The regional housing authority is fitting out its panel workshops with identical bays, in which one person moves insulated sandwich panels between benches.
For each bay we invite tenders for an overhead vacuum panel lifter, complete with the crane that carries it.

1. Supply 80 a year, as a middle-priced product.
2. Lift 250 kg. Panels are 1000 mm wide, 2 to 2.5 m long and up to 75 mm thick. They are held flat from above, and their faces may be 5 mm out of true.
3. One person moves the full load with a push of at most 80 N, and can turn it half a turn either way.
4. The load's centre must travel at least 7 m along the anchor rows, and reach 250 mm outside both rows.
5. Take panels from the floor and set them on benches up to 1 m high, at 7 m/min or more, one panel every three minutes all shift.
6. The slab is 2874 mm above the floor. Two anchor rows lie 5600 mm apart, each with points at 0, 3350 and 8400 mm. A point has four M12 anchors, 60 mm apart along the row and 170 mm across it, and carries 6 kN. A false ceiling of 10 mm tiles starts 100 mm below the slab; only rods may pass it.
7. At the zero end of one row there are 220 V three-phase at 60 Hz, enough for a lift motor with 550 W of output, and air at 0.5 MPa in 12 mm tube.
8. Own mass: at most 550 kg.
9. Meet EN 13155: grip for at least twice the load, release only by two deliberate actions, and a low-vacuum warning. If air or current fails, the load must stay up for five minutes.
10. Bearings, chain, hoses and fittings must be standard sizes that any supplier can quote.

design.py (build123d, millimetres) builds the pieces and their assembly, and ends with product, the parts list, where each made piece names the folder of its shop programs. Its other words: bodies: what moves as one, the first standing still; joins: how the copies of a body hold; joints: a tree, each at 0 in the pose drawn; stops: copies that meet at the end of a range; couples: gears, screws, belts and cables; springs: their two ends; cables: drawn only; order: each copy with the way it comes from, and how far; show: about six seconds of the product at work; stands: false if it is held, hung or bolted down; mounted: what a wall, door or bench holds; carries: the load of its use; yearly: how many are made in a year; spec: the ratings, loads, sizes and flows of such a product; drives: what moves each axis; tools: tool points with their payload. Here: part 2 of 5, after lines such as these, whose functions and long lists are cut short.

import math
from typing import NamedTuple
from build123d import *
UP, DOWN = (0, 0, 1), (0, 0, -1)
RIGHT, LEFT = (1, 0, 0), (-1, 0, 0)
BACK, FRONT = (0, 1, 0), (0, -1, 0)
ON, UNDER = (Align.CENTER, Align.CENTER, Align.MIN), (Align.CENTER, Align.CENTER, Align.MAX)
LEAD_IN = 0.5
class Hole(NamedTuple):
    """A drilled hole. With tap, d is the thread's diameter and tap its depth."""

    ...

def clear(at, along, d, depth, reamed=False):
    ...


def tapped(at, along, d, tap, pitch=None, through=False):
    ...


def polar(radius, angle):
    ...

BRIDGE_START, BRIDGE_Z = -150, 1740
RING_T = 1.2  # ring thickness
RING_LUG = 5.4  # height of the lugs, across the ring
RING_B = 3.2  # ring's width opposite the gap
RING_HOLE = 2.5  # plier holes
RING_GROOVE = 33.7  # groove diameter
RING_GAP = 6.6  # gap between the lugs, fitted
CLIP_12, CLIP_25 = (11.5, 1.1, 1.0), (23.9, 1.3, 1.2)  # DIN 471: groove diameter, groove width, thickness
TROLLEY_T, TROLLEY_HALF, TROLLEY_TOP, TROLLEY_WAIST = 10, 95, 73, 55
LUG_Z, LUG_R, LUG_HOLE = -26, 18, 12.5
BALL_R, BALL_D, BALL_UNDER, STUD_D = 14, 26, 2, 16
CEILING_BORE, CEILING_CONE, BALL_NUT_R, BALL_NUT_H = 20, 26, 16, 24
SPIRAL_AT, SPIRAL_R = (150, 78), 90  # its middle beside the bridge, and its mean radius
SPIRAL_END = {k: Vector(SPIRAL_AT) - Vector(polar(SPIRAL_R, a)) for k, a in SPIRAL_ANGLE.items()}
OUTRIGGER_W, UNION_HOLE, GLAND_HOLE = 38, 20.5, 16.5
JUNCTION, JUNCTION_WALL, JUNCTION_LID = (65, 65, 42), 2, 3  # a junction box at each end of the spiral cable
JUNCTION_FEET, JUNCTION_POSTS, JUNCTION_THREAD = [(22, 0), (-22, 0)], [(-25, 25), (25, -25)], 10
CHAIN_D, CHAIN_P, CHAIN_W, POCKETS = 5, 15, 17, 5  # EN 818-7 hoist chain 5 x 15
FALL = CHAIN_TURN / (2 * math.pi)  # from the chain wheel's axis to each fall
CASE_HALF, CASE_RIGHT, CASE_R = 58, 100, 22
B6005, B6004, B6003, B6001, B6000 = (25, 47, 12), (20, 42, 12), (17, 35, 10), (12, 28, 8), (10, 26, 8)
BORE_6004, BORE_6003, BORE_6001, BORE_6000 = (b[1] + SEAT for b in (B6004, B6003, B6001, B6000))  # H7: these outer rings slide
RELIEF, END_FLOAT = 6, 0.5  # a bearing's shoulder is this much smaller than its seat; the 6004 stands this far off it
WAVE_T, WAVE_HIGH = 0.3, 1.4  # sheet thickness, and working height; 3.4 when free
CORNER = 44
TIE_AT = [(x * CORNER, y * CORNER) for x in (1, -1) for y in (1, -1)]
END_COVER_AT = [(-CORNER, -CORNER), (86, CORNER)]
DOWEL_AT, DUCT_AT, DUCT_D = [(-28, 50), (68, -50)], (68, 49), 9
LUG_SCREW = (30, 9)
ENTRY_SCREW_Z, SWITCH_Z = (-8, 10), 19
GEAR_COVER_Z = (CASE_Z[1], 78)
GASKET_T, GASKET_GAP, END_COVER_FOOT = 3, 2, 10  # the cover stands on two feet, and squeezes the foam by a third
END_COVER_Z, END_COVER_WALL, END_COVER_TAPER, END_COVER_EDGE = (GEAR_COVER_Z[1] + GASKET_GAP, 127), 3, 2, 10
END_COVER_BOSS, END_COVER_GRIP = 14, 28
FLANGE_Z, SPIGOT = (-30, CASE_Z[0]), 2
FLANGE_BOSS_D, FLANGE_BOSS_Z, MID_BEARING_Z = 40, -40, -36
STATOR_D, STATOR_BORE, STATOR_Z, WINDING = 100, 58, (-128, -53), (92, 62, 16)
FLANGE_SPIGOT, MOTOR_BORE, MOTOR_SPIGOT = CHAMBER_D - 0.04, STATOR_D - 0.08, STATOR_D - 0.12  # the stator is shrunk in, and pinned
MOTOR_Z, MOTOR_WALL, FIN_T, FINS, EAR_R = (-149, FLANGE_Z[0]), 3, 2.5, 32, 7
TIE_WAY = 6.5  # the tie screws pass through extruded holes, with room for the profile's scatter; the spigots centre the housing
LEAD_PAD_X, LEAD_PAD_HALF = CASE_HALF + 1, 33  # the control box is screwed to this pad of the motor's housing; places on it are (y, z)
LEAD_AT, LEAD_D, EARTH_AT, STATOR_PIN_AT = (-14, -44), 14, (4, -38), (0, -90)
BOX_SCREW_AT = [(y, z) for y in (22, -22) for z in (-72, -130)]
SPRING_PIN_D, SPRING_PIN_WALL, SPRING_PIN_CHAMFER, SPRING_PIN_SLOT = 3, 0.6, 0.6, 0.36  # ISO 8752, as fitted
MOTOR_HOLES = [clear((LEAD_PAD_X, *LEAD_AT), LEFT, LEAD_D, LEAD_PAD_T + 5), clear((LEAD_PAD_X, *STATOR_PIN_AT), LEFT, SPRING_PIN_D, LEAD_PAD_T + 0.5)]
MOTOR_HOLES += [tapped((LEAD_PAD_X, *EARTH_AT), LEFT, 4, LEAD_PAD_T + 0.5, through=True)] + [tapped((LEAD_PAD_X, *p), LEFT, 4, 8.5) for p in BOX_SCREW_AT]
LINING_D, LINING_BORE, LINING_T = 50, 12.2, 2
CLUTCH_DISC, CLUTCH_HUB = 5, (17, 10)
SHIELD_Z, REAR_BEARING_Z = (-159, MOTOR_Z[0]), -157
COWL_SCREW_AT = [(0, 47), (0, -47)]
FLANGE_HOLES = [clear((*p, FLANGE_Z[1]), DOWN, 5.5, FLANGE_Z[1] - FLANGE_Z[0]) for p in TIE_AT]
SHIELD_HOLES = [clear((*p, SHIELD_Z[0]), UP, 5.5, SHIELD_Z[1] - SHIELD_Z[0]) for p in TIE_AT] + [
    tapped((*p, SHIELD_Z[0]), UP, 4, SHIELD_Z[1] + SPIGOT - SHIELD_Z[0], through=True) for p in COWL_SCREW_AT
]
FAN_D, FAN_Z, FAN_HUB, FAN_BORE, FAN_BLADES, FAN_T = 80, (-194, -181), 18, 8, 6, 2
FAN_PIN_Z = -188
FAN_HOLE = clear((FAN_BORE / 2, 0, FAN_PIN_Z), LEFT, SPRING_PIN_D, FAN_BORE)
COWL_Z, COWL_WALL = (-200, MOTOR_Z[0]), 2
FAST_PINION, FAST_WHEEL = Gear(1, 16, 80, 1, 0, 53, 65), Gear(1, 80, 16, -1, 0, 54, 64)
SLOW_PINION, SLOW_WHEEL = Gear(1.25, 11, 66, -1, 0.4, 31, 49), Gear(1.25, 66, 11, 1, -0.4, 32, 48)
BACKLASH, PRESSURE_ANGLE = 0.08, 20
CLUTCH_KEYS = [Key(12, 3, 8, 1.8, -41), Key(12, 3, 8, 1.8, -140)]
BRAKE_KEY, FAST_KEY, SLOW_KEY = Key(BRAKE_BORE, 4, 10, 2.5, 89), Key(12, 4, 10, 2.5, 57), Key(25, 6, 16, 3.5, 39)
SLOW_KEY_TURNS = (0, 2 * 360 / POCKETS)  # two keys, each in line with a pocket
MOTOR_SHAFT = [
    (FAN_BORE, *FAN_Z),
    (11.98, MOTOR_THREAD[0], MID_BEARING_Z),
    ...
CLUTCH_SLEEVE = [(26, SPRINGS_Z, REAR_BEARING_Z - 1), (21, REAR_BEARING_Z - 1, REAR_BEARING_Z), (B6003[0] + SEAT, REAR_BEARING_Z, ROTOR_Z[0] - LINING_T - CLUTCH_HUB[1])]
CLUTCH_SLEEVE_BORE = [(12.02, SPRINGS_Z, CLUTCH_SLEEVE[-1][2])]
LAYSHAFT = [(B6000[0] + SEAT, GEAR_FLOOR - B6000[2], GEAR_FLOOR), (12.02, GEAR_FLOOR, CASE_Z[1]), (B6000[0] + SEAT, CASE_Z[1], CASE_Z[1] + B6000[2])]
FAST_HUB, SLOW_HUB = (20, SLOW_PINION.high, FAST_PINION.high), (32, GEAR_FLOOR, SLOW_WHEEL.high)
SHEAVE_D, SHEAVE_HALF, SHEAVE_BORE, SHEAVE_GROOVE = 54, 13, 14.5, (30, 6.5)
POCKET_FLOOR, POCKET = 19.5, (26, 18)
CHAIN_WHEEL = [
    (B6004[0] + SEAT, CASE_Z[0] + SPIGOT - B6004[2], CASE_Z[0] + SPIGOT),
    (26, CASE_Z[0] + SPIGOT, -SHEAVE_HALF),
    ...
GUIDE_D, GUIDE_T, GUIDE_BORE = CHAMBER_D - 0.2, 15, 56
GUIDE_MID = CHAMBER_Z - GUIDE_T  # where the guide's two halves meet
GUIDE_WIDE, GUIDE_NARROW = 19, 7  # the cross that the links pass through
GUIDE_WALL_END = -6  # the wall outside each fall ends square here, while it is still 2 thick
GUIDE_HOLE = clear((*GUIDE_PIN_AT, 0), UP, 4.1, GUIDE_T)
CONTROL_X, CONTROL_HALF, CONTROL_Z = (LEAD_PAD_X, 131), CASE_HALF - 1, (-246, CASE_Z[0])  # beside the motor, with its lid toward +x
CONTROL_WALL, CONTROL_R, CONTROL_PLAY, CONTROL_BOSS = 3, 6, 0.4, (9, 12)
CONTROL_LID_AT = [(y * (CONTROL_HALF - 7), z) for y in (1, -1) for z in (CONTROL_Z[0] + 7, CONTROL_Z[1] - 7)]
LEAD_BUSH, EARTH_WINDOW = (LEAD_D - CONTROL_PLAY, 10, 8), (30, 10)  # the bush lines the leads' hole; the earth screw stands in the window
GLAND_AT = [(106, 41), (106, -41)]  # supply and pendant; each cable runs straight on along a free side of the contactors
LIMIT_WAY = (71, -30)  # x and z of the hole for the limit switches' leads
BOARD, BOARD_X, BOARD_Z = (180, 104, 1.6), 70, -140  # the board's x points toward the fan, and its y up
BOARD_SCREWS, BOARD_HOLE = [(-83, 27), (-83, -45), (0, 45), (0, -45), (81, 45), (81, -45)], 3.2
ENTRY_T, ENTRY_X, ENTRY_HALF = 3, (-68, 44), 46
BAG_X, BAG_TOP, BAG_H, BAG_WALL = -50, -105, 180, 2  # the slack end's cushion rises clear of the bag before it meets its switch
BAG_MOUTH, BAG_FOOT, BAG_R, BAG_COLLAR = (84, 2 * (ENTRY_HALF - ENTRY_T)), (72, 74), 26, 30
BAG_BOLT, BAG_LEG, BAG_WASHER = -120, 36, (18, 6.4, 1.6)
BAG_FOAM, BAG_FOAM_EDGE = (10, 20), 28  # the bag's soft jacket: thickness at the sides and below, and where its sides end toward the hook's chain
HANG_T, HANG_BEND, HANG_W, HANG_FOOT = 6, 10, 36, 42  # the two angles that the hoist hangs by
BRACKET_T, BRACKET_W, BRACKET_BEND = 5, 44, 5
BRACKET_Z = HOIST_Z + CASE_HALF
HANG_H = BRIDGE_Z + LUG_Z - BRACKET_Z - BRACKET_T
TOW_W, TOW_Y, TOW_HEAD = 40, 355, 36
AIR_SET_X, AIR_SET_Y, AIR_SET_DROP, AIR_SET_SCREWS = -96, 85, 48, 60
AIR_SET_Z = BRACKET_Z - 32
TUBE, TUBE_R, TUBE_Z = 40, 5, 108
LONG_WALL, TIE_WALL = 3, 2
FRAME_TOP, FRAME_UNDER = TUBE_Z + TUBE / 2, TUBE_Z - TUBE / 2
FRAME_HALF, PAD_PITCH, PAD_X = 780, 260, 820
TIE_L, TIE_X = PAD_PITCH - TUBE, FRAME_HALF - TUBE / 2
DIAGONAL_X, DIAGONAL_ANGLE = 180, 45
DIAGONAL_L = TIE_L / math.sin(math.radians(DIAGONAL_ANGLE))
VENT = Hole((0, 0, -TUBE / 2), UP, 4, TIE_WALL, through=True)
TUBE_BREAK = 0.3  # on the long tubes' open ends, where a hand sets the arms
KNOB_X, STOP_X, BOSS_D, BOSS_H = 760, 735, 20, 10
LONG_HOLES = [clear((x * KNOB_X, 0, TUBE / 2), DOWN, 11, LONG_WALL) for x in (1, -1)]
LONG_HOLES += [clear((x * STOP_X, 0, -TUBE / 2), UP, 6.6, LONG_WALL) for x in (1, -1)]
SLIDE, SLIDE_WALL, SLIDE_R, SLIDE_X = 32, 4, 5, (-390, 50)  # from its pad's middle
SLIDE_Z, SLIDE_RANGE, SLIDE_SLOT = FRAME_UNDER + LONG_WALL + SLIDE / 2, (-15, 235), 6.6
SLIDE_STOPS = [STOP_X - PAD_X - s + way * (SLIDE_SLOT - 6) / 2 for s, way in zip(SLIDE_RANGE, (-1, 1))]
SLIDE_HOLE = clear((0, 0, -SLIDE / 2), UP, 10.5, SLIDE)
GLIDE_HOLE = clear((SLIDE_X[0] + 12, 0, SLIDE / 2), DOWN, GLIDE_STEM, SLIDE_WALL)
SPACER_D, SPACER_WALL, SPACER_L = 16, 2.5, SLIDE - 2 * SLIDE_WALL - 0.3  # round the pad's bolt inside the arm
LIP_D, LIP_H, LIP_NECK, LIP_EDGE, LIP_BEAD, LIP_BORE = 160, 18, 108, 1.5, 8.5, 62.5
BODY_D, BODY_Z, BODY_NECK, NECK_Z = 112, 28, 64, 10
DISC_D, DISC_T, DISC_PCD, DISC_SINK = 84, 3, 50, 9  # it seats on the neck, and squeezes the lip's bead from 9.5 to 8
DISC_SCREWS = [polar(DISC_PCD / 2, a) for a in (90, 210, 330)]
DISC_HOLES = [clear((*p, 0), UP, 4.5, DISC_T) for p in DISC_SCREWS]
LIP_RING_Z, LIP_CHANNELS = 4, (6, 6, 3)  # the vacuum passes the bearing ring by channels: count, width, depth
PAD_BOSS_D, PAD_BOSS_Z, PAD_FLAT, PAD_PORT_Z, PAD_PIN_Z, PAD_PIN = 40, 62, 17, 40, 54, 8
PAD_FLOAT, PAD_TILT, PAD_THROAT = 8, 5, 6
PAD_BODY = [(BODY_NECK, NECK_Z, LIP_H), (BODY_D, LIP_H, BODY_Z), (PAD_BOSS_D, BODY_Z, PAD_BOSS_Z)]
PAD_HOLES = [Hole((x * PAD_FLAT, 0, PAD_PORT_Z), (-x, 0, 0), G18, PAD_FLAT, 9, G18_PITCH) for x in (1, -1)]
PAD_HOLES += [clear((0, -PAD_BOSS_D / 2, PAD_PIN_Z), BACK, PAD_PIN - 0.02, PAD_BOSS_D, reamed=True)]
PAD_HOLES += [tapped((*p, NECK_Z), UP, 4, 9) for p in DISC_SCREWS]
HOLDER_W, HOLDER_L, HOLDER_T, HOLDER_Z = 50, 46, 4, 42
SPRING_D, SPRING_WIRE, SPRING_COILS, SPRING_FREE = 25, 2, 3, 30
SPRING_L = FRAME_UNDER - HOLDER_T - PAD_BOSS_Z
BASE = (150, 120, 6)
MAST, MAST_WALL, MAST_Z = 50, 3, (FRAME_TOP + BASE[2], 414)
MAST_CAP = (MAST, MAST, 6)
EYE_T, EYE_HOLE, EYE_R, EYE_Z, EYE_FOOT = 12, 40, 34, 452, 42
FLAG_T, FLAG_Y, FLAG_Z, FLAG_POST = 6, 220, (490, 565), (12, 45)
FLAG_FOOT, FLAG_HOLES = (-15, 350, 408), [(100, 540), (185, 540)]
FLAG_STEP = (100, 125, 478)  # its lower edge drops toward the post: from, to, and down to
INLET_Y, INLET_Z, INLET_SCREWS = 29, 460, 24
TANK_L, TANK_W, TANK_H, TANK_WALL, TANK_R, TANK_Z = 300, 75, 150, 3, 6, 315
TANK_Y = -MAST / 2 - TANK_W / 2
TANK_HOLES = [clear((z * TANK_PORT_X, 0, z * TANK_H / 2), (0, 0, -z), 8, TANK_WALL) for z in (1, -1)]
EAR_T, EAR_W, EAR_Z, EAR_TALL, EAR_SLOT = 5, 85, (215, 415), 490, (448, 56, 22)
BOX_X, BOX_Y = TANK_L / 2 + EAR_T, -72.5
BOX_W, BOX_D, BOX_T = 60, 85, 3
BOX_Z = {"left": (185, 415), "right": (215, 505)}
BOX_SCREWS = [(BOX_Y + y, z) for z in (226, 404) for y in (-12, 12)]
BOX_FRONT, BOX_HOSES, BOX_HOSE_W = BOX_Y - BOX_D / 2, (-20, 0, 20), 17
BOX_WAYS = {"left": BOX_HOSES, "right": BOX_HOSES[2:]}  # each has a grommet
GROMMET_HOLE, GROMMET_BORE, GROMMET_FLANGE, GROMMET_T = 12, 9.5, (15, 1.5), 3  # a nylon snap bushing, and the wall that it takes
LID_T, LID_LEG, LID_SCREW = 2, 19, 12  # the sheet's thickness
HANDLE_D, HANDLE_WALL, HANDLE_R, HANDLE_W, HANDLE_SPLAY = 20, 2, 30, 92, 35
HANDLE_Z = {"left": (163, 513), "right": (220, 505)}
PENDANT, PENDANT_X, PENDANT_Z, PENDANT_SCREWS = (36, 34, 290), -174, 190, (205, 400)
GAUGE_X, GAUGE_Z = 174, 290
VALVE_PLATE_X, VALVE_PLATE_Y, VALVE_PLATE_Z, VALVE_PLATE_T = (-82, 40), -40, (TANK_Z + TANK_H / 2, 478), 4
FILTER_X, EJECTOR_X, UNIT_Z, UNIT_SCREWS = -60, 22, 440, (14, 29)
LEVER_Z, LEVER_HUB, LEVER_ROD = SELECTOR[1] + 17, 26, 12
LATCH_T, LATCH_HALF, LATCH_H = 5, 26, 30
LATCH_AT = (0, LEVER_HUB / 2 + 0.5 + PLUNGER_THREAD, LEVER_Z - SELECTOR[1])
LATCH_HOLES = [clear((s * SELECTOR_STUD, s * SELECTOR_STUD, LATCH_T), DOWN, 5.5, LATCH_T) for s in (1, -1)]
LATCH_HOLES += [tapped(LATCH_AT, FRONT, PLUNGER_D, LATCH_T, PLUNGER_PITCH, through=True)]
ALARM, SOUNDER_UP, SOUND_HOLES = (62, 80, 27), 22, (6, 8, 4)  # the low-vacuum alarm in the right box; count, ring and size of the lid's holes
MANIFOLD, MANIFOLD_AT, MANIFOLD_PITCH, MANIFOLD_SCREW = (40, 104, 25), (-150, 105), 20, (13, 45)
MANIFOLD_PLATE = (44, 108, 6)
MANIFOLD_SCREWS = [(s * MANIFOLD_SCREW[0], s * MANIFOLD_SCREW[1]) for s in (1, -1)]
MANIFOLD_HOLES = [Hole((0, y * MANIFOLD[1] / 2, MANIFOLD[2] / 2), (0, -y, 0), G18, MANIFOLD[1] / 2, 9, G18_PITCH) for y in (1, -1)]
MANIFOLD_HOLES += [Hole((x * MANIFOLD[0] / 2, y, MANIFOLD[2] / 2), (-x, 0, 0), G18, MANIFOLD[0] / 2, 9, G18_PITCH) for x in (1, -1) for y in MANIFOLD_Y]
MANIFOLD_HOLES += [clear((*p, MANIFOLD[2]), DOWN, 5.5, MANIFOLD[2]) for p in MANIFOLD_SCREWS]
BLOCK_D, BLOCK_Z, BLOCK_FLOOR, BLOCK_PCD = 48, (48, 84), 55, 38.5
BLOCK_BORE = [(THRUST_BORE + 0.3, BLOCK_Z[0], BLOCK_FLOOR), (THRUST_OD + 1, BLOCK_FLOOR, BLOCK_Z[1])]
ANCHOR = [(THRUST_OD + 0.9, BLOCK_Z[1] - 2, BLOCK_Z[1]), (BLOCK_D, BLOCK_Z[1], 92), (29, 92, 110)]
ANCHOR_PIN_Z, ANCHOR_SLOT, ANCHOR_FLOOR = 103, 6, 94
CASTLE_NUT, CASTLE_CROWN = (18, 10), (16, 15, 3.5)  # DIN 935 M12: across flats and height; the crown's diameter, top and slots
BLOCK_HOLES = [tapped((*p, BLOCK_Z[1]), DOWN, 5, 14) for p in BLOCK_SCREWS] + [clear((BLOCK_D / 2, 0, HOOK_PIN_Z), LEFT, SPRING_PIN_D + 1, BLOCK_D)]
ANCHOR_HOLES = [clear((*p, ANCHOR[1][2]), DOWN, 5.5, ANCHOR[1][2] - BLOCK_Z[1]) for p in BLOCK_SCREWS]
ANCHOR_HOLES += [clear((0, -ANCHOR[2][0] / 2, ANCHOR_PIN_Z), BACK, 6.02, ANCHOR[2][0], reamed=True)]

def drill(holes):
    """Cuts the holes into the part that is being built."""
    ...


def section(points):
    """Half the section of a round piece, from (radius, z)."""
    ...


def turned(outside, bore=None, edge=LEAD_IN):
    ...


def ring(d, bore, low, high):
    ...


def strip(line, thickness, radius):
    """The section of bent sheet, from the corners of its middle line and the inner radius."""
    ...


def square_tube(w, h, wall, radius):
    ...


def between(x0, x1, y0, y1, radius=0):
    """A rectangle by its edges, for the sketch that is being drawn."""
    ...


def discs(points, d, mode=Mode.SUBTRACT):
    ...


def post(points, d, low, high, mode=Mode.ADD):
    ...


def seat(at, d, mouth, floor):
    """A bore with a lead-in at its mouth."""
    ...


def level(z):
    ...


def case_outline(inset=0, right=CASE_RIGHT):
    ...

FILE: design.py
def make_cover_gasket():
    with BuildPart() as gasket:
        with BuildSketch():
            add(case_outline())
            add(case_outline(END_COVER_WALL), mode=Mode.SUBTRACT)
            discs(END_COVER_AT, END_COVER_BOSS + 4, Mode.ADD)
            discs(END_COVER_AT, END_COVER_FOOT + 0.6)
        extrude(amount=GASKET_T)
    return gasket.part


def make_end_cover():
    def shell(inset):
        with BuildPart() as solid:
            loft([level(END_COVER_Z[0]) * case_outline(inset), level(END_COVER_Z[1] - inset) * case_outline(inset + END_COVER_TAPER)], ruled=True)
            fillet(solid.edges().group_by(Axis.Z)[-1], END_COVER_EDGE - inset)
        return solid.part

    with BuildPart() as cover:
        add(outside := shell(0))
        add(shell(END_COVER_WALL), mode=Mode.SUBTRACT)
        post(END_COVER_AT, END_COVER_BOSS + 4, *END_COVER_Z)
        add(outside, mode=Mode.INTERSECT)
        post(END_COVER_AT, END_COVER_FOOT, GEAR_COVER_Z[1], END_COVER_Z[0])
        post(END_COVER_AT, 5.6, GEAR_COVER_Z[1], END_COVER_Z[1], Mode.SUBTRACT)
        post(END_COVER_AT, 10, END_COVER_Z[0] + END_COVER_GRIP, END_COVER_Z[1], Mode.SUBTRACT)
    return cover.part


FLANGE_FLOORS = (FLANGE_Z[1] + SPIGOT - B6004[2] - END_FLOAT, MID_BEARING_Z - WAVE_HIGH)


def make_motor_flange():
    with BuildPart() as flange:
        extrude(level(FLANGE_Z[0]) * case_outline(right=CASE_HALF), FLANGE_Z[1] - FLANGE_Z[0])
        revolve(turned([(FLANGE_SPIGOT, FLANGE_Z[0], FLANGE_Z[1] + SPIGOT)]), Axis.Z)
        revolve(turned([(MOTOR_SPIGOT, FLANGE_Z[0] - SPIGOT, FLANGE_Z[1])]), Axis.Z)
        post([(0, 0)], FLANGE_BOSS_D, FLANGE_BOSS_Z, FLANGE_Z[0])
        mouth = FLANGE_Z[1] + SPIGOT
        seat((0, 0), BORE_6004, mouth, FLANGE_FLOORS[0])
        post([(0, 0)], BORE_6004 - RELIEF, FLANGE_FLOORS[0] - 1, mouth, Mode.SUBTRACT)
        seat((0, 0), BORE_6001, FLANGE_FLOORS[0] - 1, FLANGE_FLOORS[1])
        post([(0, 0)], BORE_6001 - RELIEF, FLANGE_BOSS_Z, mouth, Mode.SUBTRACT)
        drill(FLANGE_HOLES)
    return flange.part


def eared_ring():
    """The motor's barrel with four ears for the tie screws."""
    with BuildSketch() as outline:
        Circle(STATOR_D / 2 + MOTOR_WALL)
        for angle in (45, -45):
            SlotCenterToCenter(2 * CORNER * math.sqrt(2), 2 * EAR_R, rotation=angle)
    return outline.sketch


def motor_profile():
    with BuildSketch() as profile:
        with PolarLocations(CASE_HALF, FINS):
            Rectangle(CASE_HALF / 2, FIN_T)
        add(case_outline(right=CASE_HALF), mode=Mode.INTERSECT)
        add(between(0, LEAD_PAD_X, -LEAD_PAD_HALF, LEAD_PAD_HALF))
        add(eared_ring())
        discs(TIE_AT, TIE_WAY)
    return profile.sketch


def make_motor_housing():
    with BuildPart() as housing:
        extrude(level(MOTOR_Z[0]) * motor_profile(), MOTOR_Z[1] - MOTOR_Z[0], dir=UP)
        seat((0, 0), MOTOR_BORE, MOTOR_Z[0], MOTOR_Z[1])
        drill(MOTOR_HOLES)
    return housing.part


def shield_outline():
    with BuildSketch() as outline:
        add(eared_ring())
        fillet([v for v in outline.vertices() if abs(Vector(v).length - STATOR_D / 2 - MOTOR_WALL) < 0.01 and abs(v.Y) > 1], 7)
    return outline.sketch


def make_end_shield():
    with BuildPart() as shield:
        extrude(level(SHIELD_Z[0]) * shield_outline(), SHIELD_Z[1] - SHIELD_Z[0], dir=UP)
        revolve(turned([(MOTOR_SPIGOT, SHIELD_Z[0], SHIELD_Z[1] + SPIGOT)]), Axis.Z)
        seat((0, 0), BORE_6003, SHIELD_Z[1] + SPIGOT, SHIELD_Z[0])
        drill(SHIELD_HOLES)
    return shield.part


def make_fan():
    with BuildPart() as fan:
        post([(0, 0)], FAN_D, FAN_Z[1] - FAN_T, FAN_Z[1])
        with BuildSketch(level(FAN_Z[0])):
            Circle(FAN_HUB / 2)
            with PolarLocations((FAN_D + FAN_BORE) / 4, FAN_BLADES, start_angle=180 / FAN_BLADES):
                Rectangle((FAN_D - FAN_BORE) / 2 - 2, FAN_T)
        extrude(amount=FAN_Z[1] - FAN_Z[0])
        post([(0, 0)], FAN_BORE + 0.3, *FAN_Z, Mode.SUBTRACT)
        drill([clear((FAN_HUB / 2, 0, FAN_PIN_Z), LEFT, SPRING_PIN_D + 0.1, FAN_HUB)])
    return fan.part


def make_fan_cowl():
    with BuildPart() as cowl:
        for inset, edge, mode in ((0, 6, Mode.ADD), (COWL_WALL, 4, Mode.SUBTRACT)):
            body = extrude(level(COWL_Z[0] + inset) * case_outline(inset, CASE_HALF), COWL_Z[1] - COWL_Z[0] - inset, mode=Mode.PRIVATE)
            add(body.fillet(edge, body.edges().group_by(Axis.Z)[0]), mode=mode)
        post(COWL_SCREW_AT, 9, COWL_Z[0], SHIELD_Z[0])
        post(COWL_SCREW_AT, 4.6, *COWL_Z, Mode.SUBTRACT)
        with BuildSketch(level(COWL_Z[0])):  # air inlet
            with GridLocations(0, 8, 1, 9):
                Rectangle(FAN_D, 4)
            Circle(FAN_D / 2 - 2, mode=Mode.INTERSECT)
            Rectangle(4, FAN_D, mode=Mode.SUBTRACT)
        extrude(amount=COWL_WALL, mode=Mode.SUBTRACT)
    return cowl.part


def teeth(gear):
    """The toothed ring as a solid, with a tooth on +x at its lower face."""
    slope = math.atan(math.tan(math.radians(PRESSURE_ANGLE)) / math.cos(math.radians(gear.helix)))
    base, tip, root = gear.radius * math.cos(slope), gear.tip / 2, gear.root / 2
    thick = (math.pi / 2 + 2 * gear.shift * math.tan(math.radians(PRESSURE_ANGLE))) / gear.teeth - BACKLASH / (2 * gear.radius)

    def half(r):
        roll = math.acos(min(base / r, 1))
        return math.degrees(thick + math.tan(slope) - slope - math.tan(roll) + roll)

    start, step = max(base, root), 360 / gear.teeth
    radii = [start + (tip - start) * f for f in (0, 0.1, 0.35, 0.65, 1)]
    tooth = [Edge.make_spline([Vector(polar(r, side * half(r))) for r in radii]) for side in (-1, 1)]
    tooth.append(Edge.make_three_point_arc(polar(tip, -half(tip)), (tip, 0), polar(tip, half(tip))))
    tooth.append(Edge.make_three_point_arc(polar(root, half(root)), polar(root, step / 2), polar(root, step - half(root))))
    if start > root:
        tooth += [Edge.make_line(polar(root, side * half(root)), polar(start, side * half(root))) for side in (-1, 1)]
    outline = Face(Wire([edge.rotate(Axis.Z, k * step) for k in range(gear.teeth) for edge in tooth]))
    return Solid.extrude_linear_with_rotation(Pos(0, 0, gear.low) * outline, (0, 0, gear.low), (0, 0, gear.high - gear.low), gear.twist(gear.high))


def keyseat(key, turn=0):
    with BuildSketch() as slot:
        with Locations((0, key.z)):
            SlotOverall(key.length, key.width, rotation=90)
    extrude(Rot(0, 0, turn) * (Plane.YZ.offset(key.shaft / 2 - key.sunk) * slot.sketch), key.width, mode=Mode.SUBTRACT)


def keyway(key, low, high, turn=0):
    extrude(Location((0, 0, low), (0, 0, turn)) * between(0, key.reach, -key.width / 2, key.width / 2), high - low, mode=Mode.SUBTRACT)


def make_motor_shaft():
    with BuildPart() as shaft:
        revolve(turned(MOTOR_SHAFT), Axis.Z)
        for key in (*CLUTCH_KEYS, BRAKE_KEY):
            keyseat(key)
        drill([FAN_HOLE])
        add(teeth(FAST_PINION))
    return shaft.part


def make_layshaft():
    with BuildPart() as shaft:
        revolve(turned(LAYSHAFT), Axis.Z)
        keyseat(FAST_KEY)
        add(teeth(SLOW_PINION))
    return shaft.part


def gear_wheel(gear, hub, key, turns=(0,)):
    with BuildPart() as wheel:
        add(teeth(gear))
        post([(0, 0)], *hub)
        seat((0, 0), key.shaft, hub[1], hub[2])
        for turn in turns:
            keyway(key, *hub[1:], turn)
    return wheel.part


def make_fast_wheel():
    return gear_wheel(FAST_WHEEL, FAST_HUB, FAST_KEY)


def make_slow_wheel():
    return gear_wheel(SLOW_WHEEL, SLOW_HUB, SLOW_KEY, SLOW_KEY_TURNS)


CHAIN_WHEEL_BORE = [(SHEAVE_BORE, CHAIN_WHEEL[0][1], CHAIN_WHEEL[-1][2])]
CHAIN_WHEEL_GROOVES = [(SHEAVE_GROOVE[0], -SHEAVE_GROOVE[1] / 2, SHEAVE_GROOVE[1] / 2), (CLIP_25[0], SLOW_WHEEL.high, SLOW_WHEEL.high + CLIP_25[1])]


def make_chain_wheel():
    with BuildPart() as wheel:
        revolve(turned(CHAIN_WHEEL, CHAIN_WHEEL_BORE), Axis.Z)
        for groove in CHAIN_WHEEL_GROOVES:
            revolve(ring(SHEAVE_D + 1, *groove), Axis.Z, mode=Mode.SUBTRACT)
        with BuildSketch(*[Plane(Rot(0, 0, k * 360 / POCKETS) * Plane.YZ.offset(POCKET_FLOOR).location) for k in range(POCKETS)]):
            SlotOverall(*POCKET)  # a flat link lies in each pocket
        extrude(amount=SHEAVE_D / 2, mode=Mode.SUBTRACT)
        for turn in SLOW_KEY_TURNS:
            keyseat(SLOW_KEY, turn)
    return wheel.part


CLUTCH_PLATE = [(LINING_D, 0, CLUTCH_DISC), (CLUTCH_HUB[0], CLUTCH_DISC, CLUTCH_HUB[1])]
CLUTCH_BORE = [(12.03, 0, CLUTCH_HUB[1])]


def make_clutch_plate():
    with BuildPart() as plate:
        revolve(turned(CLUTCH_PLATE, CLUTCH_BORE, edge=0.3), Axis.Z)
        keyway(CLUTCH_KEYS[0], 0, CLUTCH_HUB[1])
    return plate.part


def make_clutch_sleeve():
    """Slides on the motor shaft: it carries the rear bearing, and takes the springs' force through the end shield."""
    with BuildPart() as sleeve:
        revolve(turned(CLUTCH_SLEEVE, CLUTCH_SLEEVE_BORE, edge=0.3), Axis.Z)
    return sleeve.part


def chain_way(width):
    """The chain's way over the wheel and down both sides, so wide."""
    with BuildSketch() as way:
        Circle(FALL + width / 2)
        with Locations((FALL, -GUIDE_D / 2), (-FALL, -GUIDE_D / 2)):
            Rectangle(width, GUIDE_D)
    return way.sketch


def make_chain_guide():
    with BuildPart() as half:
        revolve(ring(GUIDE_D, GUIDE_BORE, 0, GUIDE_T), Axis.Z)
        standing = chain_way(GUIDE_WIDE) - between(GUIDE_WIDE / 2 - FALL, FALL - GUIDE_WIDE / 2, -GUIDE_D, 0)  # what is left strips the chain off the wheel
        standing += [between(x0, x1, -GUIDE_D, GUIDE_WALL_END) for x0, x1 in ((-GUIDE_D, -FALL), (FALL, GUIDE_D))]
        extrude(standing, GUIDE_NARROW / 2 + GUIDE_MID, dir=UP, mode=Mode.SUBTRACT)
        extrude(chain_way(GUIDE_NARROW), GUIDE_WIDE / 2 + GUIDE_MID, dir=UP, mode=Mode.SUBTRACT)
        drill([GUIDE_HOLE])
    return half.part


def control_outline(inset=0):
    return between(inset - CONTROL_HALF, CONTROL_HALF - inset, CONTROL_Z[0] + inset, CONTROL_Z[1] - inset, CONTROL_R - inset)


def make_control_box():
    (back, rim), floor = CONTROL_X, CONTROL_X[0] + CONTROL_WALL
    posts = [(y, BOARD_Z - x) for x, y in BOARD_SCREWS]
    with BuildPart() as box:
        extrude(Plane.YZ.offset(back) * control_outline(), rim - back)
        extrude(Plane.YZ.offset(floor) * control_outline(CONTROL_WALL), rim - floor, mode=Mode.SUBTRACT)
        for spots, d, low, high in ((posts, 7, floor, BOARD_X), (CONTROL_LID_AT, CONTROL_BOSS[0], rim - CONTROL_BOSS[1], rim), ([LEAD_AT], LEAD_BUSH[0], back - LEAD_BUSH[2], back)):
            with BuildSketch(Plane.YZ.offset(low)):
                discs(spots, d, Mode.ADD)
            extrude(amount=high - low)
        with BuildSketch(Plane.YZ.offset(back)):
            with Locations((EARTH_AT[0] + (EARTH_WINDOW[0] - EARTH_WINDOW[1]) / 2, EARTH_AT[1])):
                SlotOverall(*EARTH_WINDOW)
            discs(BOX_SCREW_AT, 4.6, Mode.ADD)
        extrude(amount=CONTROL_WALL, mode=Mode.SUBTRACT)
        drill([clear((floor, *LEAD_AT), LEFT, LEAD_BUSH[1], CONTROL_WALL + LEAD_BUSH[2]), clear((*DUCT_AT, CONTROL_Z[1]), DOWN, DUCT_D, CONTROL_WALL)])
        drill([clear((LIMIT_WAY[0], -CONTROL_HALF, LIMIT_WAY[1]), BACK, GROMMET_HOLE + 0.2, CONTROL_WALL)])
        drill([clear((*p, CONTROL_Z[0]), UP, GLAND_HOLE, CONTROL_WALL) for p in GLAND_AT])
        drill([Hole((BOARD_X, *p), LEFT, 2.3, 8.5) for p in posts] + [clear((rim, *p), LEFT, 2.8, CONTROL_BOSS[1]) for p in CONTROL_LID_AT])
    return box.part


def make_control_lid():
    with BuildPart() as lid:
        extrude(Plane.YZ.offset(CONTROL_X[1]) * control_outline(), CONTROL_WALL)
        fillet(lid.edges().group_by(Axis.X)[-1], 1.5)
        with BuildSketch(Plane.YZ.offset(CONTROL_X[1])):  # a lip goes into the box
            add(control_outline(CONTROL_WALL + CONTROL_PLAY))
            add(control_outline(CONTROL_WALL + CONTROL_PLAY + 2), mode=Mode.SUBTRACT)
            discs(CONTROL_LID_AT, CONTROL_BOSS[0] + 4)
        extrude(amount=-5)
        drill([clear((CONTROL_X[1], *p), RIGHT, 4, CONTROL_WALL) for p in CONTROL_LID_AT])
    return lid.part


def make_relay_board():
    with BuildPart() as board:
        Box(*BOARD, align=ON)
        post(BOARD_SCREWS, BOARD_HOLE, 0, BOARD[2], Mode.SUBTRACT)
    return board.part


ENTRY_LINE = [(-ENTRY_HALF + ENTRY_T / 2, BAG_BOLT + CASE_HALF - 12), (-ENTRY_HALF + ENTRY_T / 2, -ENTRY_T / 2)]
ENTRY_LINE += [(-y, z) for y, z in ENTRY_LINE[::-1]]
ENTRY_WEB = (-16, 30)  # across the hoist, where it has no legs


def entry_holes():
    """In the entry plate's web: two crosses for the chain, and holes for screws and limit switches."""
    with BuildSketch() as holes:
        with Locations((FALL, 0), (-FALL, 0)):
            for angle in (0, 90):
                SlotOverall(GUIDE_WIDE, GUIDE_NARROW, rotation=angle)
            Circle(6)
        discs([(0, -z) for z in ENTRY_SCREW_Z], 5.5, Mode.ADD)
        discs([(x * FALL, -SWITCH_Z) for x in (1, -1)], 8.5, Mode.ADD)
    return holes.sketch


def make_entry_plate():
    with BuildPart() as plate:
        extrude(Plane.YZ.offset(BAG_X - BAG_LEG / 2) * strip(ENTRY_LINE, ENTRY_T, ENTRY_T), BAG_LEG, dir=RIGHT)
        extrude(between(BAG_X, ENTRY_X[1], -ENTRY_WEB[1], -ENTRY_WEB[0], 5), -ENTRY_T)
        extrude(entry_holes(), ENTRY_T, dir=DOWN, mode=Mode.SUBTRACT)
        drill([clear((BAG_X, -ENTRY_HALF, BAG_BOLT + CASE_HALF), BACK, 6.6, 2 * ENTRY_HALF)])
    return plate.part


def make_chain_bag():
    with BuildPart() as bag:
        for inset, mode in ((0, Mode.ADD), (BAG_WALL, Mode.SUBTRACT)):
            rows = ((0, BAG_MOUTH), (-BAG_COLLAR, BAG_MOUTH), (inset - BAG_H, BAG_FOOT))
            rims = [level(z) * between(inset - w / 2, w / 2 - inset, inset - d / 2, d / 2 - inset, BAG_R - inset) for z, (w, d) in rows]
            body = loft(rims, ruled=True, mode=Mode.PRIVATE)
            add(body.fillet(8 - inset, body.edges().group_by(Axis.Z)[0]), mode=mode)
        drill([clear((0, -BAG_MOUTH[1] / 2, BAG_BOLT - BAG_TOP), BACK, 6.6, BAG_MOUTH[1]), clear((0, 0, -BAG_H), UP, 5, BAG_WALL)])
    return bag.part


def make_bag_jacket():
    """Soft foam for heads that bump into the bag; it is open where the hook's chain and cushion pass."""
    side, under = BAG_FOAM
    with BuildPart() as jacket:
        for grow, low, mode in ((side, -BAG_H - under, Mode.ADD), (0.2, -BAG_H, Mode.SUBTRACT)):  # 0.2 for the glue
            rows = ((-BAG_COLLAR, BAG_MOUTH), (low, BAG_FOOT))
            rims = [level(z) * between(-grow - w / 2, w / 2 + grow, -grow - d / 2, d / 2 + grow, BAG_R + grow) for z, (w, d) in rows]
            loft(rims, ruled=True, mode=mode)
        for x, low in ((BAG_FOAM_EDGE, -BAG_H), (BAG_FOOT[0] / 2, -BAG_H - under)):
            with Locations((x, 0, low)):
                Box(BAG_MOUTH[0], 2 * BAG_MOUTH[1], BAG_H + under, align=(Align.MIN, Align.CENTER, Align.MIN), mode=Mode.SUBTRACT)
        drill([clear((0, 0, -BAG_H - under), UP, 8, under)])  # below the bag's drain
    return jacket.part


HANG_LINE = [(HANG_FOOT, HANG_T / 2), (TROLLEY_T / 2 + HANG_T / 2, HANG_T / 2), (TROLLEY_T / 2 + HANG_T / 2, HANG_H)]
HANG_HOLES = [clear((TROLLEY_T / 2, 0, HANG_H), RIGHT, LUG_HOLE, HANG_T)] + [clear((LUG_SCREW[0], y * LUG_SCREW[1], 0), UP, 6.6, HANG_T) for y in (1, -1)]


def make_hoist_angle():
    with BuildPart() as angle:
        extrude(Plane.XZ * strip(HANG_LINE, HANG_T, HANG_BEND), HANG_W / 2, both=True)
        with BuildSketch(Plane.YZ.offset(TROLLEY_T / 2)):
            discs([(0, HANG_H)], HANG_W, Mode.ADD)
        extrude(amount=HANG_T)
        drill(HANG_HOLES)
    return angle.part


TOW_Z = BRIDGE_Z + SPIRAL_END["hose"].Y - BRACKET_Z
TOW_HOLES = [tapped((SPIRAL_END["cable"].X + x, TOW_Y + BRACKET_T, TOW_Z - y), FRONT, 4, BRACKET_T, through=True) for x, y in JUNCTION_FEET]
TOW_X = (SPIRAL_END["cable"].X - JUNCTION[0] / 2, SPIRAL_END["hose"].X + TOW_HEAD / 2)
AIR_SET_PLATE = (-BRACKET_W / 2, AIR_SET_Y + AIR_SET_SCREWS / 2 + 10, -AIR_SET_DROP, -16)


def make_service_bracket():
    """Lies across the hoist: one end carries the air set, the other tows the spiral."""
    with BuildPart() as bracket:
        mid = BRACKET_T / 2
        across = [(AIR_SET_X + mid, -AIR_SET_DROP + 8), (AIR_SET_X + mid, mid), (SPIRAL_AT[0], mid)]
        extrude(Plane.XZ * strip(across, BRACKET_T, BRACKET_BEND), BRACKET_W / 2, both=True)
        along = [(-BRACKET_W / 2, mid), (TOW_Y + mid, mid), (TOW_Y + mid, TOW_Z)]
        extrude(Plane.YZ.offset(SPIRAL_AT[0]) * strip(along, BRACKET_T, BRACKET_BEND), TOW_W / 2, both=True)
        with BuildSketch(Plane.YZ.offset(AIR_SET_X)):
            add(between(*AIR_SET_PLATE))
        extrude(amount=BRACKET_T)
        with BuildSketch(Plane.XZ.offset(-TOW_Y)):
            add(between(*TOW_X, TOW_Z - TOW_HEAD / 2, TOW_Z + TOW_HEAD / 2, 8))
            discs([(SPIRAL_END["hose"].X, TOW_Z)], UNION_HOLE)
            discs([(SPIRAL_END["cable"].X, TOW_Z)], GLAND_HOLE)
        extrude(amount=-BRACKET_T)
        drill([clear((x * LUG_SCREW[0], y * LUG_SCREW[1], 0), UP, 6.6, BRACKET_T) for x in (1, -1) for y in (1, -1)] + AIR_SET_HOLES + TOW_HOLES)
    return bracket.part


AIR_SET_HOLES = [tapped((AIR_SET_X, AIR_SET_Y + y * AIR_SET_SCREWS / 2, AIR_SET_Z - BRACKET_Z), RIGHT, 5, BRACKET_T, through=True) for y in (1, -1)]


def make_hook_block():
    with BuildPart() as block:
        revolve(turned([(BLOCK_D, *BLOCK_Z)], BLOCK_BORE, edge=1), Axis.Z)
        drill(BLOCK_HOLES)
    return block.part


def make_chain_anchor():
    with BuildPart() as anchor:
        revolve(turned(ANCHOR), Axis.Z)
        with Locations((0, 0, ANCHOR_FLOOR)):
            Box(BLOCK_D, ANCHOR_SLOT, BLOCK_D, align=ON, mode=Mode.SUBTRACT)
        drill(ANCHOR_HOLES)
    return anchor.part


# ================================================================ lifter


def frame_tube(wall, length):
    extrude(Plane.YZ * square_tube(TUBE, TUBE, wall, TUBE_R), length / 2, both=True)


def make_long_tube():
    with BuildPart() as tube:
        frame_tube(LONG_WALL, 2 * FRAME_HALF)
        chamfer(tube.faces().filter_by(Axis.X).edges(), TUBE_BREAK)
        drill(LONG_HOLES)
    return tube.part


def make_tie():
    with BuildPart() as tube:
        frame_tube(TIE_WALL, TIE_L)
        drill([VENT])
    return tube.part


def diagonal(hand):
    with BuildPart() as tube:
        frame_tube(TIE_WALL, DIAGONAL_L + 2 * TUBE)
        Box(2 * DIAGONAL_L, TIE_L, 2 * TUBE, rotation=(0, 0, -hand * DIAGONAL_ANGLE), mode=Mode.INTERSECT)
        drill([VENT])
    return tube.part


def make_right_diagonal():
    return diagonal(1)


def make_left_diagonal():
    return diagonal(-1)


def make_knob_boss():
    with BuildPart() as boss:
        revolve(ring(BOSS_D, 10, 0, BOSS_H), Axis.Z)
        chamfer(boss.edges().group_by(Axis.Z)[-1], LEAD_IN)
    return boss.part


def make_slide_tube():
    with BuildPart() as tube:
        extrude(Plane.YZ.offset(SLIDE_X[0]) * square_tube(SLIDE, SLIDE, SLIDE_WALL, SLIDE_R), SLIDE_X[1] - SLIDE_X[0])
        with BuildSketch(level(-SLIDE / 2)):  # for the stop screw
            with Locations((sum(SLIDE_STOPS) / 2, 0)):
                SlotCenterToCenter(SLIDE_STOPS[0] - SLIDE_STOPS[1], SLIDE_SLOT)
        extrude(amount=SLIDE_WALL, mode=Mode.SUBTRACT)
        drill([SLIDE_HOLE, GLIDE_HOLE])
    return tube.part


def make_tube_spacer():
    with BuildPart() as spacer:
        revolve(ring(SPACER_D, SPACER_D - 2 * SPACER_WALL, 0, SPACER_L), Axis.Z)
    return spacer.part


def make_holder_shim():
    with BuildPart() as shim:
        with BuildSketch():
            RectangleRounded(HOLDER_L, SLIDE - 2, 3)
            Circle(SLIDE_HOLE.d / 2, mode=Mode.SUBTRACT)
        extrude(amount=LONG_WALL)
    return shim.part


HOLDER_LINE = [(-(HOLDER_W - HOLDER_T) / 2, HOLDER_Z), (-(HOLDER_W - HOLDER_T) / 2, FRAME_UNDER - HOLDER_T / 2)]
HOLDER_LINE += [(-y, z) for y, z in HOLDER_LINE[::-1]]
HOLDER_SLOT = PAD_PIN + 0.5

def make_pad_holder():
    with BuildPart() as holder:
        extrude(Plane.YZ * strip(HOLDER_LINE, HOLDER_T, HOLDER_T), HOLDER_L / 2, both=True)
        with BuildSketch(Plane.XZ):  # the pad's pin hangs in the lower ends of the slots
            with Locations((0, PAD_PIN_Z + PAD_FLOAT / 2)):
                SlotOverall(PAD_FLOAT + PAD_PIN, HOLDER_SLOT, rotation=90)
        extrude(amount=HOLDER_W, both=True, mode=Mode.SUBTRACT)
        drill([clear((0, 0, FRAME_UNDER), DOWN, SLIDE_HOLE.d, HOLDER_T)])
    return holder.part


PAD_THROAT_HOLE = Hole((0, 0, NECK_Z), UP, PAD_THROAT, PAD_PORT_Z - NECK_Z)


def make_pad_body():
    with BuildPart() as body:
        revolve(turned(PAD_BODY, edge=1), Axis.Z)
        for x in (1, -1):  # flats for the plug and the fitting
            with Locations((x * (PAD_FLAT + PAD_BOSS_D / 2), 0, BODY_Z)):
                Box(PAD_BOSS_D, PAD_BOSS_D, PAD_BOSS_Z, align=ON, mode=Mode.SUBTRACT)
        drill(PAD_HOLES + [PAD_THROAT_HOLE])
    return body.part


LIP = [  # from the bead, which is stretched over the body's neck, out to the sealing edge, and back under the bearing ring
    (LIP_BORE / 2, LIP_BEAD),
    (LIP_BORE / 2, LIP_H),
    (LIP_NECK / 2, LIP_H),
    (LIP_NECK / 2 + 6, LIP_H - 6),
    (LIP_D / 2, LIP_EDGE + 1),
    (LIP_D / 2, 0),
    (LIP_D / 2 - 4, 0),
    (LIP_NECK / 2 + 3, 7),
    (LIP_NECK / 2 - 2, LIP_RING_Z),
    (DISC_D / 2 + 3, LIP_RING_Z),
    (DISC_D / 2 + 0.5, LIP_BEAD),
]


def make_pad_lip():
    with BuildPart() as lip:
        revolve(section(LIP), Axis.Z)
        count, width, depth = LIP_CHANNELS
        with Locations((0, 0, LIP_RING_Z + depth - 0.5)):
            with PolarLocations((DISC_D + LIP_NECK) / 4 + 1, count):
                Box((LIP_NECK - DISC_D) / 2 + 4, width, depth, align=UNDER, mode=Mode.SUBTRACT)
    return lip.part


def make_lip_disc():
    with BuildPart() as disc:
        revolve(ring(DISC_D, PAD_THROAT + 2, 0, DISC_T), Axis.Z)
        with Locations(*[Plane((*p, 0), z_dir=DOWN) for p in DISC_SCREWS]):
            CounterSinkHole(DISC_HOLES[0].d / 2, DISC_SINK / 2, counter_sink_angle=90)
    return disc.part


def make_pad_spring():
    with BuildPart() as spring:
        revolve(ring(SPRING_D, SPRING_D - 2 * SPRING_WIRE, 0, SPRING_L), Axis.Z)
    return spring.part


def plate(size, holes=(), vent=0):
    with BuildPart() as flat:
        with BuildSketch():
            RectangleRounded(*size[:2], 5)
            if vent:
                Circle(vent / 2, mode=Mode.SUBTRACT)
        extrude(amount=size[2])
        drill(holes)
    return flat.part


def make_mast_base():
    return plate(BASE)


def make_mast_cap():
    return plate(MAST_CAP)


MAST_VENT = clear((0, MAST / 2, MAST_Z[0] + 20), FRONT, 4, MAST_WALL)


def make_mast():
    with BuildPart() as mast:
        extrude(level(MAST_Z[0]) * square_tube(MAST, MAST, MAST_WALL, TUBE_R), MAST_Z[1] - MAST_Z[0])
        drill([MAST_VENT])
    return mast.part


def make_lifting_eye():
    with BuildPart() as eye:
        with BuildSketch():
            discs([(0, EYE_Z)], 2 * EYE_R, Mode.ADD)
            foot = MAST_Z[1] + MAST_CAP[2]
            Polygon((-EYE_FOOT / 2, foot), (EYE_FOOT / 2, foot), (EYE_R - 1, EYE_Z - 8), (1 - EYE_R, EYE_Z - 8), align=None)
            add(between(-EYE_R, EYE_R, foot - EYE_R, foot), mode=Mode.SUBTRACT)
            discs([(0, EYE_Z)], EYE_HOLE)
        extrude(amount=EYE_T)
    return eye.part


UPPER_HOLES = [tapped((INLET_Y, INLET_Z + z * INLET_SCREWS / 2, FLAG_T), DOWN, 4, FLAG_T, through=True) for z in (1, -1)]


def make_upper_plate():
    with BuildPart() as flag:
        with BuildSketch() as outline:
            add(between(FLAG_POST[0], FLAG_Y, *FLAG_Z))
            add(between(*FLAG_POST, FLAG_FOOT[1], FLAG_Z[0]))
            Polygon((FLAG_POST[1], FLAG_STEP[2]), (FLAG_STEP[0], FLAG_STEP[2]), (FLAG_STEP[1], FLAG_Z[0]), (FLAG_POST[1], FLAG_Z[0]), align=None)
            add(between(FLAG_FOOT[0], FLAG_POST[0], *FLAG_FOOT[1:]))
            fillet(outline.vertices(), 8)
            discs(FLAG_HOLES, 14)
        extrude(amount=FLAG_T)
        drill(UPPER_HOLES)
    return flag.part


def make_tank():
    with BuildPart() as tank:
        extrude(Plane.YZ * square_tube(TANK_W, TANK_H, TANK_WALL, TANK_R), TANK_L / 2, both=True)
        drill(TANK_HOLES)
    return tank.part


EAR_HOLES = [tapped((*p, EAR_T), DOWN, 5, EAR_T, through=True) for p in BOX_SCREWS]


def tank_ear(top):
    with BuildPart() as ear:
        with BuildSketch():
            add(between(TANK_Y - EAR_W / 2, TANK_Y + EAR_W / 2, EAR_Z[0], top, 6))
            if top > EAR_Z[1]:
                with Locations((TANK_Y, EAR_SLOT[0])):
                    SlotOverall(*EAR_SLOT[1:], rotation=90, mode=Mode.SUBTRACT)
        extrude(amount=EAR_T)
        drill(EAR_HOLES)
    return ear.part


def make_short_ear():
    return tank_ear(EAR_Z[1])


def make_tall_ear():
    return tank_ear(EAR_TALL)


VALVE_PLATE_HOLES = [tapped((x, UNIT_Z + z, VALVE_PLATE_T), DOWN, 4, VALVE_PLATE_T, through=True) for x in (FILTER_X, EJECTOR_X) for z in UNIT_SCREWS]


def make_valve_plate():
    with BuildPart() as upright:
        with BuildSketch() as outline:
            add(between(*VALVE_PLATE_X, *VALVE_PLATE_Z))
            fillet(outline.vertices().group_by(Axis.Y)[-1], 6)
        extrude(amount=VALVE_PLATE_T)
        drill(VALVE_PLATE_HOLES)
    return upright.part


def make_latch_bracket():
    """Lies on the selector valve, under its nuts; it goes on over the lever."""
    wall = LATCH_AT[1] - LATCH_T / 2
    with BuildPart() as bracket:
        extrude(Plane.YZ * strip([(-LATCH_HALF, LATCH_T / 2), (wall, LATCH_T / 2), (wall, LATCH_H)], LATCH_T, LATCH_T), LATCH_HALF, both=True)
        with BuildSketch():
            Circle(LEVER_HUB / 2 + 1)
            Rectangle(LEVER_ROD + 2, LATCH_HALF, align=(Align.CENTER, Align.MAX))
        extrude(amount=LATCH_T, mode=Mode.SUBTRACT)
        drill(LATCH_HOLES)
    return bracket.part


BOX_EDGE = 2 * BOX_T + 1  # from a box's corner to where its bends start


def box_holes(side):
    """A box's floor lies on its ear, y is the height, and its front wall is on +x in the left box and on -x in the right one."""
    front, (low, high) = 1 if side == "left" else -1, BOX_Z[side]
    holes = [clear((front * (BOX_Y - y), z, 0), UP, 5.5, BOX_T) for y, z in BOX_SCREWS]
    holes += [clear((0, low, BOX_W - LID_SCREW), BACK, 4, BOX_T), clear((0, high, BOX_W - LID_SCREW), FRONT, 4, BOX_T)]
    holes += [clear((x, low, BOX_HOSE_W), BACK, GROMMET_HOLE + 0.2, BOX_T) for x in BOX_WAYS[side]]
    if side == "left":
        return holes + [clear((BOX_D / 2, z, -PENDANT_X - BOX_X), LEFT, 4.5, BOX_T) for z in PENDANT_SCREWS]
    return holes + [clear((-BOX_D / 2, GAUGE_Z, GAUGE_X - BOX_X), RIGHT, 14.5, BOX_T)]


def handle_box(side):
    (low, high), mid = BOX_Z[side], BOX_T / 2
    with BuildPart() as tray:
        across = [(mid - BOX_D / 2, BOX_W), (mid - BOX_D / 2, mid), (BOX_D / 2 - mid, mid), (BOX_D / 2 - mid, BOX_W)]
        extrude(Plane.XZ.offset(-low - BOX_EDGE) * strip(across, BOX_T, BOX_T), high - low - 2 * BOX_EDGE, dir=BACK)
        along = [(low + mid, BOX_W), (low + mid, mid), (high - mid, mid), (high - mid, BOX_W)]
        extrude(Plane.YZ * strip(along, BOX_T, BOX_T), BOX_D / 2 - BOX_EDGE, both=True)
        with BuildSketch(level(BOX_EDGE)):  # above the bends the walls close the corners
            for x in (-BOX_D / 2, BOX_D / 2 - BOX_T):
                add(between(x, x + BOX_T, low, high))
            for y in (low, high - BOX_T):
                add(between(BOX_T + 0.5 - BOX_D / 2, BOX_D / 2 - BOX_T - 0.5, y, y + BOX_T))
        extrude(amount=BOX_W - BOX_EDGE)
        drill(box_holes(side))
    return tray.part


def make_left_box():
    return handle_box("left")


def make_right_box():
    return handle_box("right")


LID_W = BOX_D - 2 * BOX_T - 1


def lid_line(side):
    low, high = BOX_Z[side][0] + BOX_T + LID_T / 2, BOX_Z[side][1] - BOX_T - LID_T / 2
    return [(low, BOX_W - LID_LEG), (low, BOX_W - LID_T / 2), (high, BOX_W - LID_T / 2), (high, BOX_W - LID_LEG)]


def lid_holes(side):
    return [clear((0, y + way * BOX_T, BOX_W - LID_SCREW), (0, way, 0), 2.8, LID_T) for y, way in zip(BOX_Z[side], (1, -1))]


def box_lid(side):
    with BuildPart() as lid:
        extrude(Plane.YZ * strip(lid_line(side), LID_T, LID_T), LID_W / 2, both=True)
        drill(lid_holes(side))
        if side == "right":  # over the alarm's sounder
            with Locations((0, BOX_SCREWS[-1][1] + SOUNDER_UP, BOX_W)):
                with PolarLocations(SOUND_HOLES[1], SOUND_HOLES[0]):
                    Cylinder(SOUND_HOLES[2] / 2, LID_T, align=UNDER, mode=Mode.SUBTRACT)
    return lid.part


def make_left_lid():
    return box_lid("left")


def make_right_lid():
    return box_lid("right")


HANDLE_GAP = 1  # the loop is welded shut against its box


def handle_ends(side):
    return HANDLE_Z[side][0] + HANDLE_D / 2, HANDLE_Z[side][1] - HANDLE_D / 2


def handle(side):
    low, high = handle_ends(side)
    start = (low + high + HANDLE_GAP) / 2
    with BuildPart() as loop:
        with BuildLine(Plane.XZ):
            FilletPolyline((0, start), (0, high), (HANDLE_W, high), (HANDLE_W, low), (0, low), (0, start - HANDLE_GAP), radius=HANDLE_R)
        with BuildSketch(level(start)):
            Circle(HANDLE_D / 2)
            Circle(HANDLE_D / 2 - HANDLE_WALL, mode=Mode.SUBTRACT)
        sweep()
    return loop.part


def make_left_handle():
    return handle("left")


def make_right_handle():
    return handle("right")


MANIFOLD_PLATE_HOLES = [tapped((*p, MANIFOLD_PLATE[2]), DOWN, 5, MANIFOLD_PLATE[2], through=True) for p in MANIFOLD_SCREWS]


def make_manifold_plate():
    return plate(MANIFOLD_PLATE, MANIFOLD_PLATE_HOLES)


def make_manifold():
    with BuildPart() as block:
        Box(*MANIFOLD, align=ON)
        drill(MANIFOLD_HOLES)
    return block.part


# ================================================================ bought parts

CAP_HEAD = {4: (7, 3), 5: (8.5, 4), 6: (10, 5), 8: (13, 6), 10: (16, 8), 12: (18, 10)}  # ISO 4762: head and key
NUT = {4: (7, 3.2, 1.8), 5: (8, 4.7, 1.5), 6: (10, 5.2, 1.8), 8: (13, 6.8, 2.4), 10: (16, 8.4, 3), 12: (18, 10.8, 3.6)}  # self-locking: across flats, height, collar
THIN_NUT = {16: (24, 8)}  # ISO 4035


def hexagon(flats, low, high, mode=Mode.ADD):
    with BuildSketch() as outline:
        RegularPolygon(flats / 2, 6, major_radius=False)
    extrude(level(low) * outline.sketch, high - low, mode=mode)


def shank(d, length):
    revolve(section([(0, -length), (d / 2 - 0.5, -length), (d / 2, 0.5 - length), (d / 2, 0), (0, 0)]), Axis.Z)


def make_cap_screw(d, length):
    with BuildPart() as screw:
        shank(d, length)
        post([(0, 0)], CAP_HEAD[d][0], 0, d)
        chamfer(screw.edges().sort_by(Axis.Z)[-1], 0.1 * d)
        hexagon(CAP_HEAD[d][1], 0.45 * d, d, Mode.SUBTRACT)
    return screw.part


def make_hexagon_screw(d, length, flats, head):
    with BuildPart() as screw:
        shank(d, length)
        hexagon(flats, 0, head)
    return screw.part


def make_tapping_screw(d, length):
    with BuildPart() as screw:
        shank(d, length)
        post([(0, 0)], 2 * d, 0, 0.7 * d)
        fillet(screw.edges().sort_by(Axis.Z)[-1], 0.4 * d)
        with Locations((0, 0, 0.3 * d)):
            for angle in (0, 90):
                Box(d, 0.2 * d, d, rotation=(0, 0, angle), align=ON, mode=Mode.SUBTRACT)
    return screw.part


def make_countersunk_screw(d, length):
    with BuildPart() as screw:
        revolve(section([(0, -length), (d / 2 - 0.4, -length), (d / 2, 0.4 - length), (d / 2, -0.62 * d), (1.12 * d, 0), (0, 0)]), Axis.Z)
        hexagon(2.5, -0.45 * d, 0, Mode.SUBTRACT)
    return screw.part


def make_slotted_nut():
    with BuildPart() as nut:
        revolve(section([(6, 0), (10.5, 0), (10.5, 5), (9, 5), (9, 7.6), (6, 7.6)]), Axis.Z)
        with PolarLocations(10.5, 4):
            Box(3, 3, 8, align=ON, mode=Mode.SUBTRACT)
    return nut.part


def make_nut(d, flats, height, collar=0):
    with BuildPart() as nut:
        hexagon(flats, 0, height)
        if collar:
            post([(0, 0)], flats - 1, height, height + collar)
        post([(0, 0)], d, 0, height + collar, Mode.SUBTRACT)
    return nut.part


def make_castle_nut():
    with BuildPart() as nut:
        hexagon(CASTLE_NUT[0], 0, CASTLE_NUT[1])
        post([(0, 0)], CASTLE_CROWN[0], CASTLE_NUT[1], CASTLE_CROWN[1])
        post([(0, 0)], 12, 0, CASTLE_CROWN[1], Mode.SUBTRACT)
        with Locations((0, 0, CASTLE_NUT[1])):
            for angle in (0, 60, 120):
                Box(CASTLE_NUT[0], CASTLE_CROWN[2], CASTLE_NUT[1], rotation=(0, 0, angle), align=ON, mode=Mode.SUBTRACT)
    return nut.part


def make_ball_nut():
    with BuildPart() as nut:
        Sphere(BALL_NUT_R)
        with Locations((0, 0, -BALL_NUT_R)):
            Cylinder(THIN_NUT[16][0] / 2, BALL_NUT_R - 9, align=ON, mode=Mode.INTERSECT)
        hexagon(THIN_NUT[16][0], -9, BALL_NUT_TOP)
        post([(0, 0)], STUD_D, -BALL_NUT_R, BALL_NUT_H, Mode.SUBTRACT)
    return nut.part


BALL_NUT_TOP = BALL_NUT_H - math.sqrt(BALL_NUT_R**2 - (STUD_D / 2) ** 2)


def make_ring(d, bore, height):
    with BuildPart() as plain:
        revolve(ring(d, bore, 0, height), Axis.Z)
    return plain.part


def make_round(*steps):
    with BuildPart() as part:
        revolve(turned(steps, edge=0.4), Axis.Z)
    return part.part


def make_inner_ring(bore, d, width):  # a sealed ball bearing is drawn as its two rings
    return make_ring(bore + 0.32 * (d - bore), bore, width)


def make_outer_ring(bore, d, width):
    return make_ring(d, bore + 0.32 * (d - bore) + 0.6, width)


def make_circlip(groove, _, thickness):
    with BuildPart() as clip:
        with BuildSketch():
            discs([(0.04 * groove, 0)], 1.28 * groove, Mode.ADD)
            add(between(-0.5 * groove - 3.4, 0, -3.6, 3.6, 1))
            Circle(groove / 2, mode=Mode.SUBTRACT)
            add(between(-groove, 0, -0.4, 0.4), mode=Mode.SUBTRACT)
            discs([(-0.5 * groove - 1.6, y) for y in (2, -2)], 1.7)
        extrude(amount=thickness)
    return clip.part


def make_ring_ring():
    outer = RING_GROOVE / 2  # it presses on the groove's floor
    reach, across = outer - RING_LUG + RING_HOLE, RING_GAP / 2 + RING_HOLE  # a plier hole from the middle of the ring, and of the gap
    turn = math.asin(across / reach)
    with BuildPart() as ring:
        with BuildSketch() as flat:
            Circle(outer + RING_B)
            with Locations((0, -0.2 * RING_B)):
                Circle(outer - 0.8 * RING_B, mode=Mode.SUBTRACT)  # off centre: the ring thins towards its lugs
            with Locations(Location((0, 0, 0), (0, 0, math.degrees(turn)))):
                with Locations((-RING_GAP / 4, -outer)):
                    Rectangle(2 * RING_HOLE + RING_GAP / 2, 2 * RING_LUG)
            mirror(about=Plane.YZ)
            Circle(outer, mode=Mode.INTERSECT)
            Rectangle(RING_GAP, 2 * outer, align=(Align.CENTER, Align.MAX), mode=Mode.SUBTRACT)
            fillet(flat.vertices(), 0.2 * RING_B)
            with Locations(*[(side * across, -reach * math.cos(turn)) for side in (-1, 1)]):
                Circle(RING_HOLE / 2, mode=Mode.SUBTRACT)  # for the pliers
        extrude(amount=RING_T)
    return ring.part
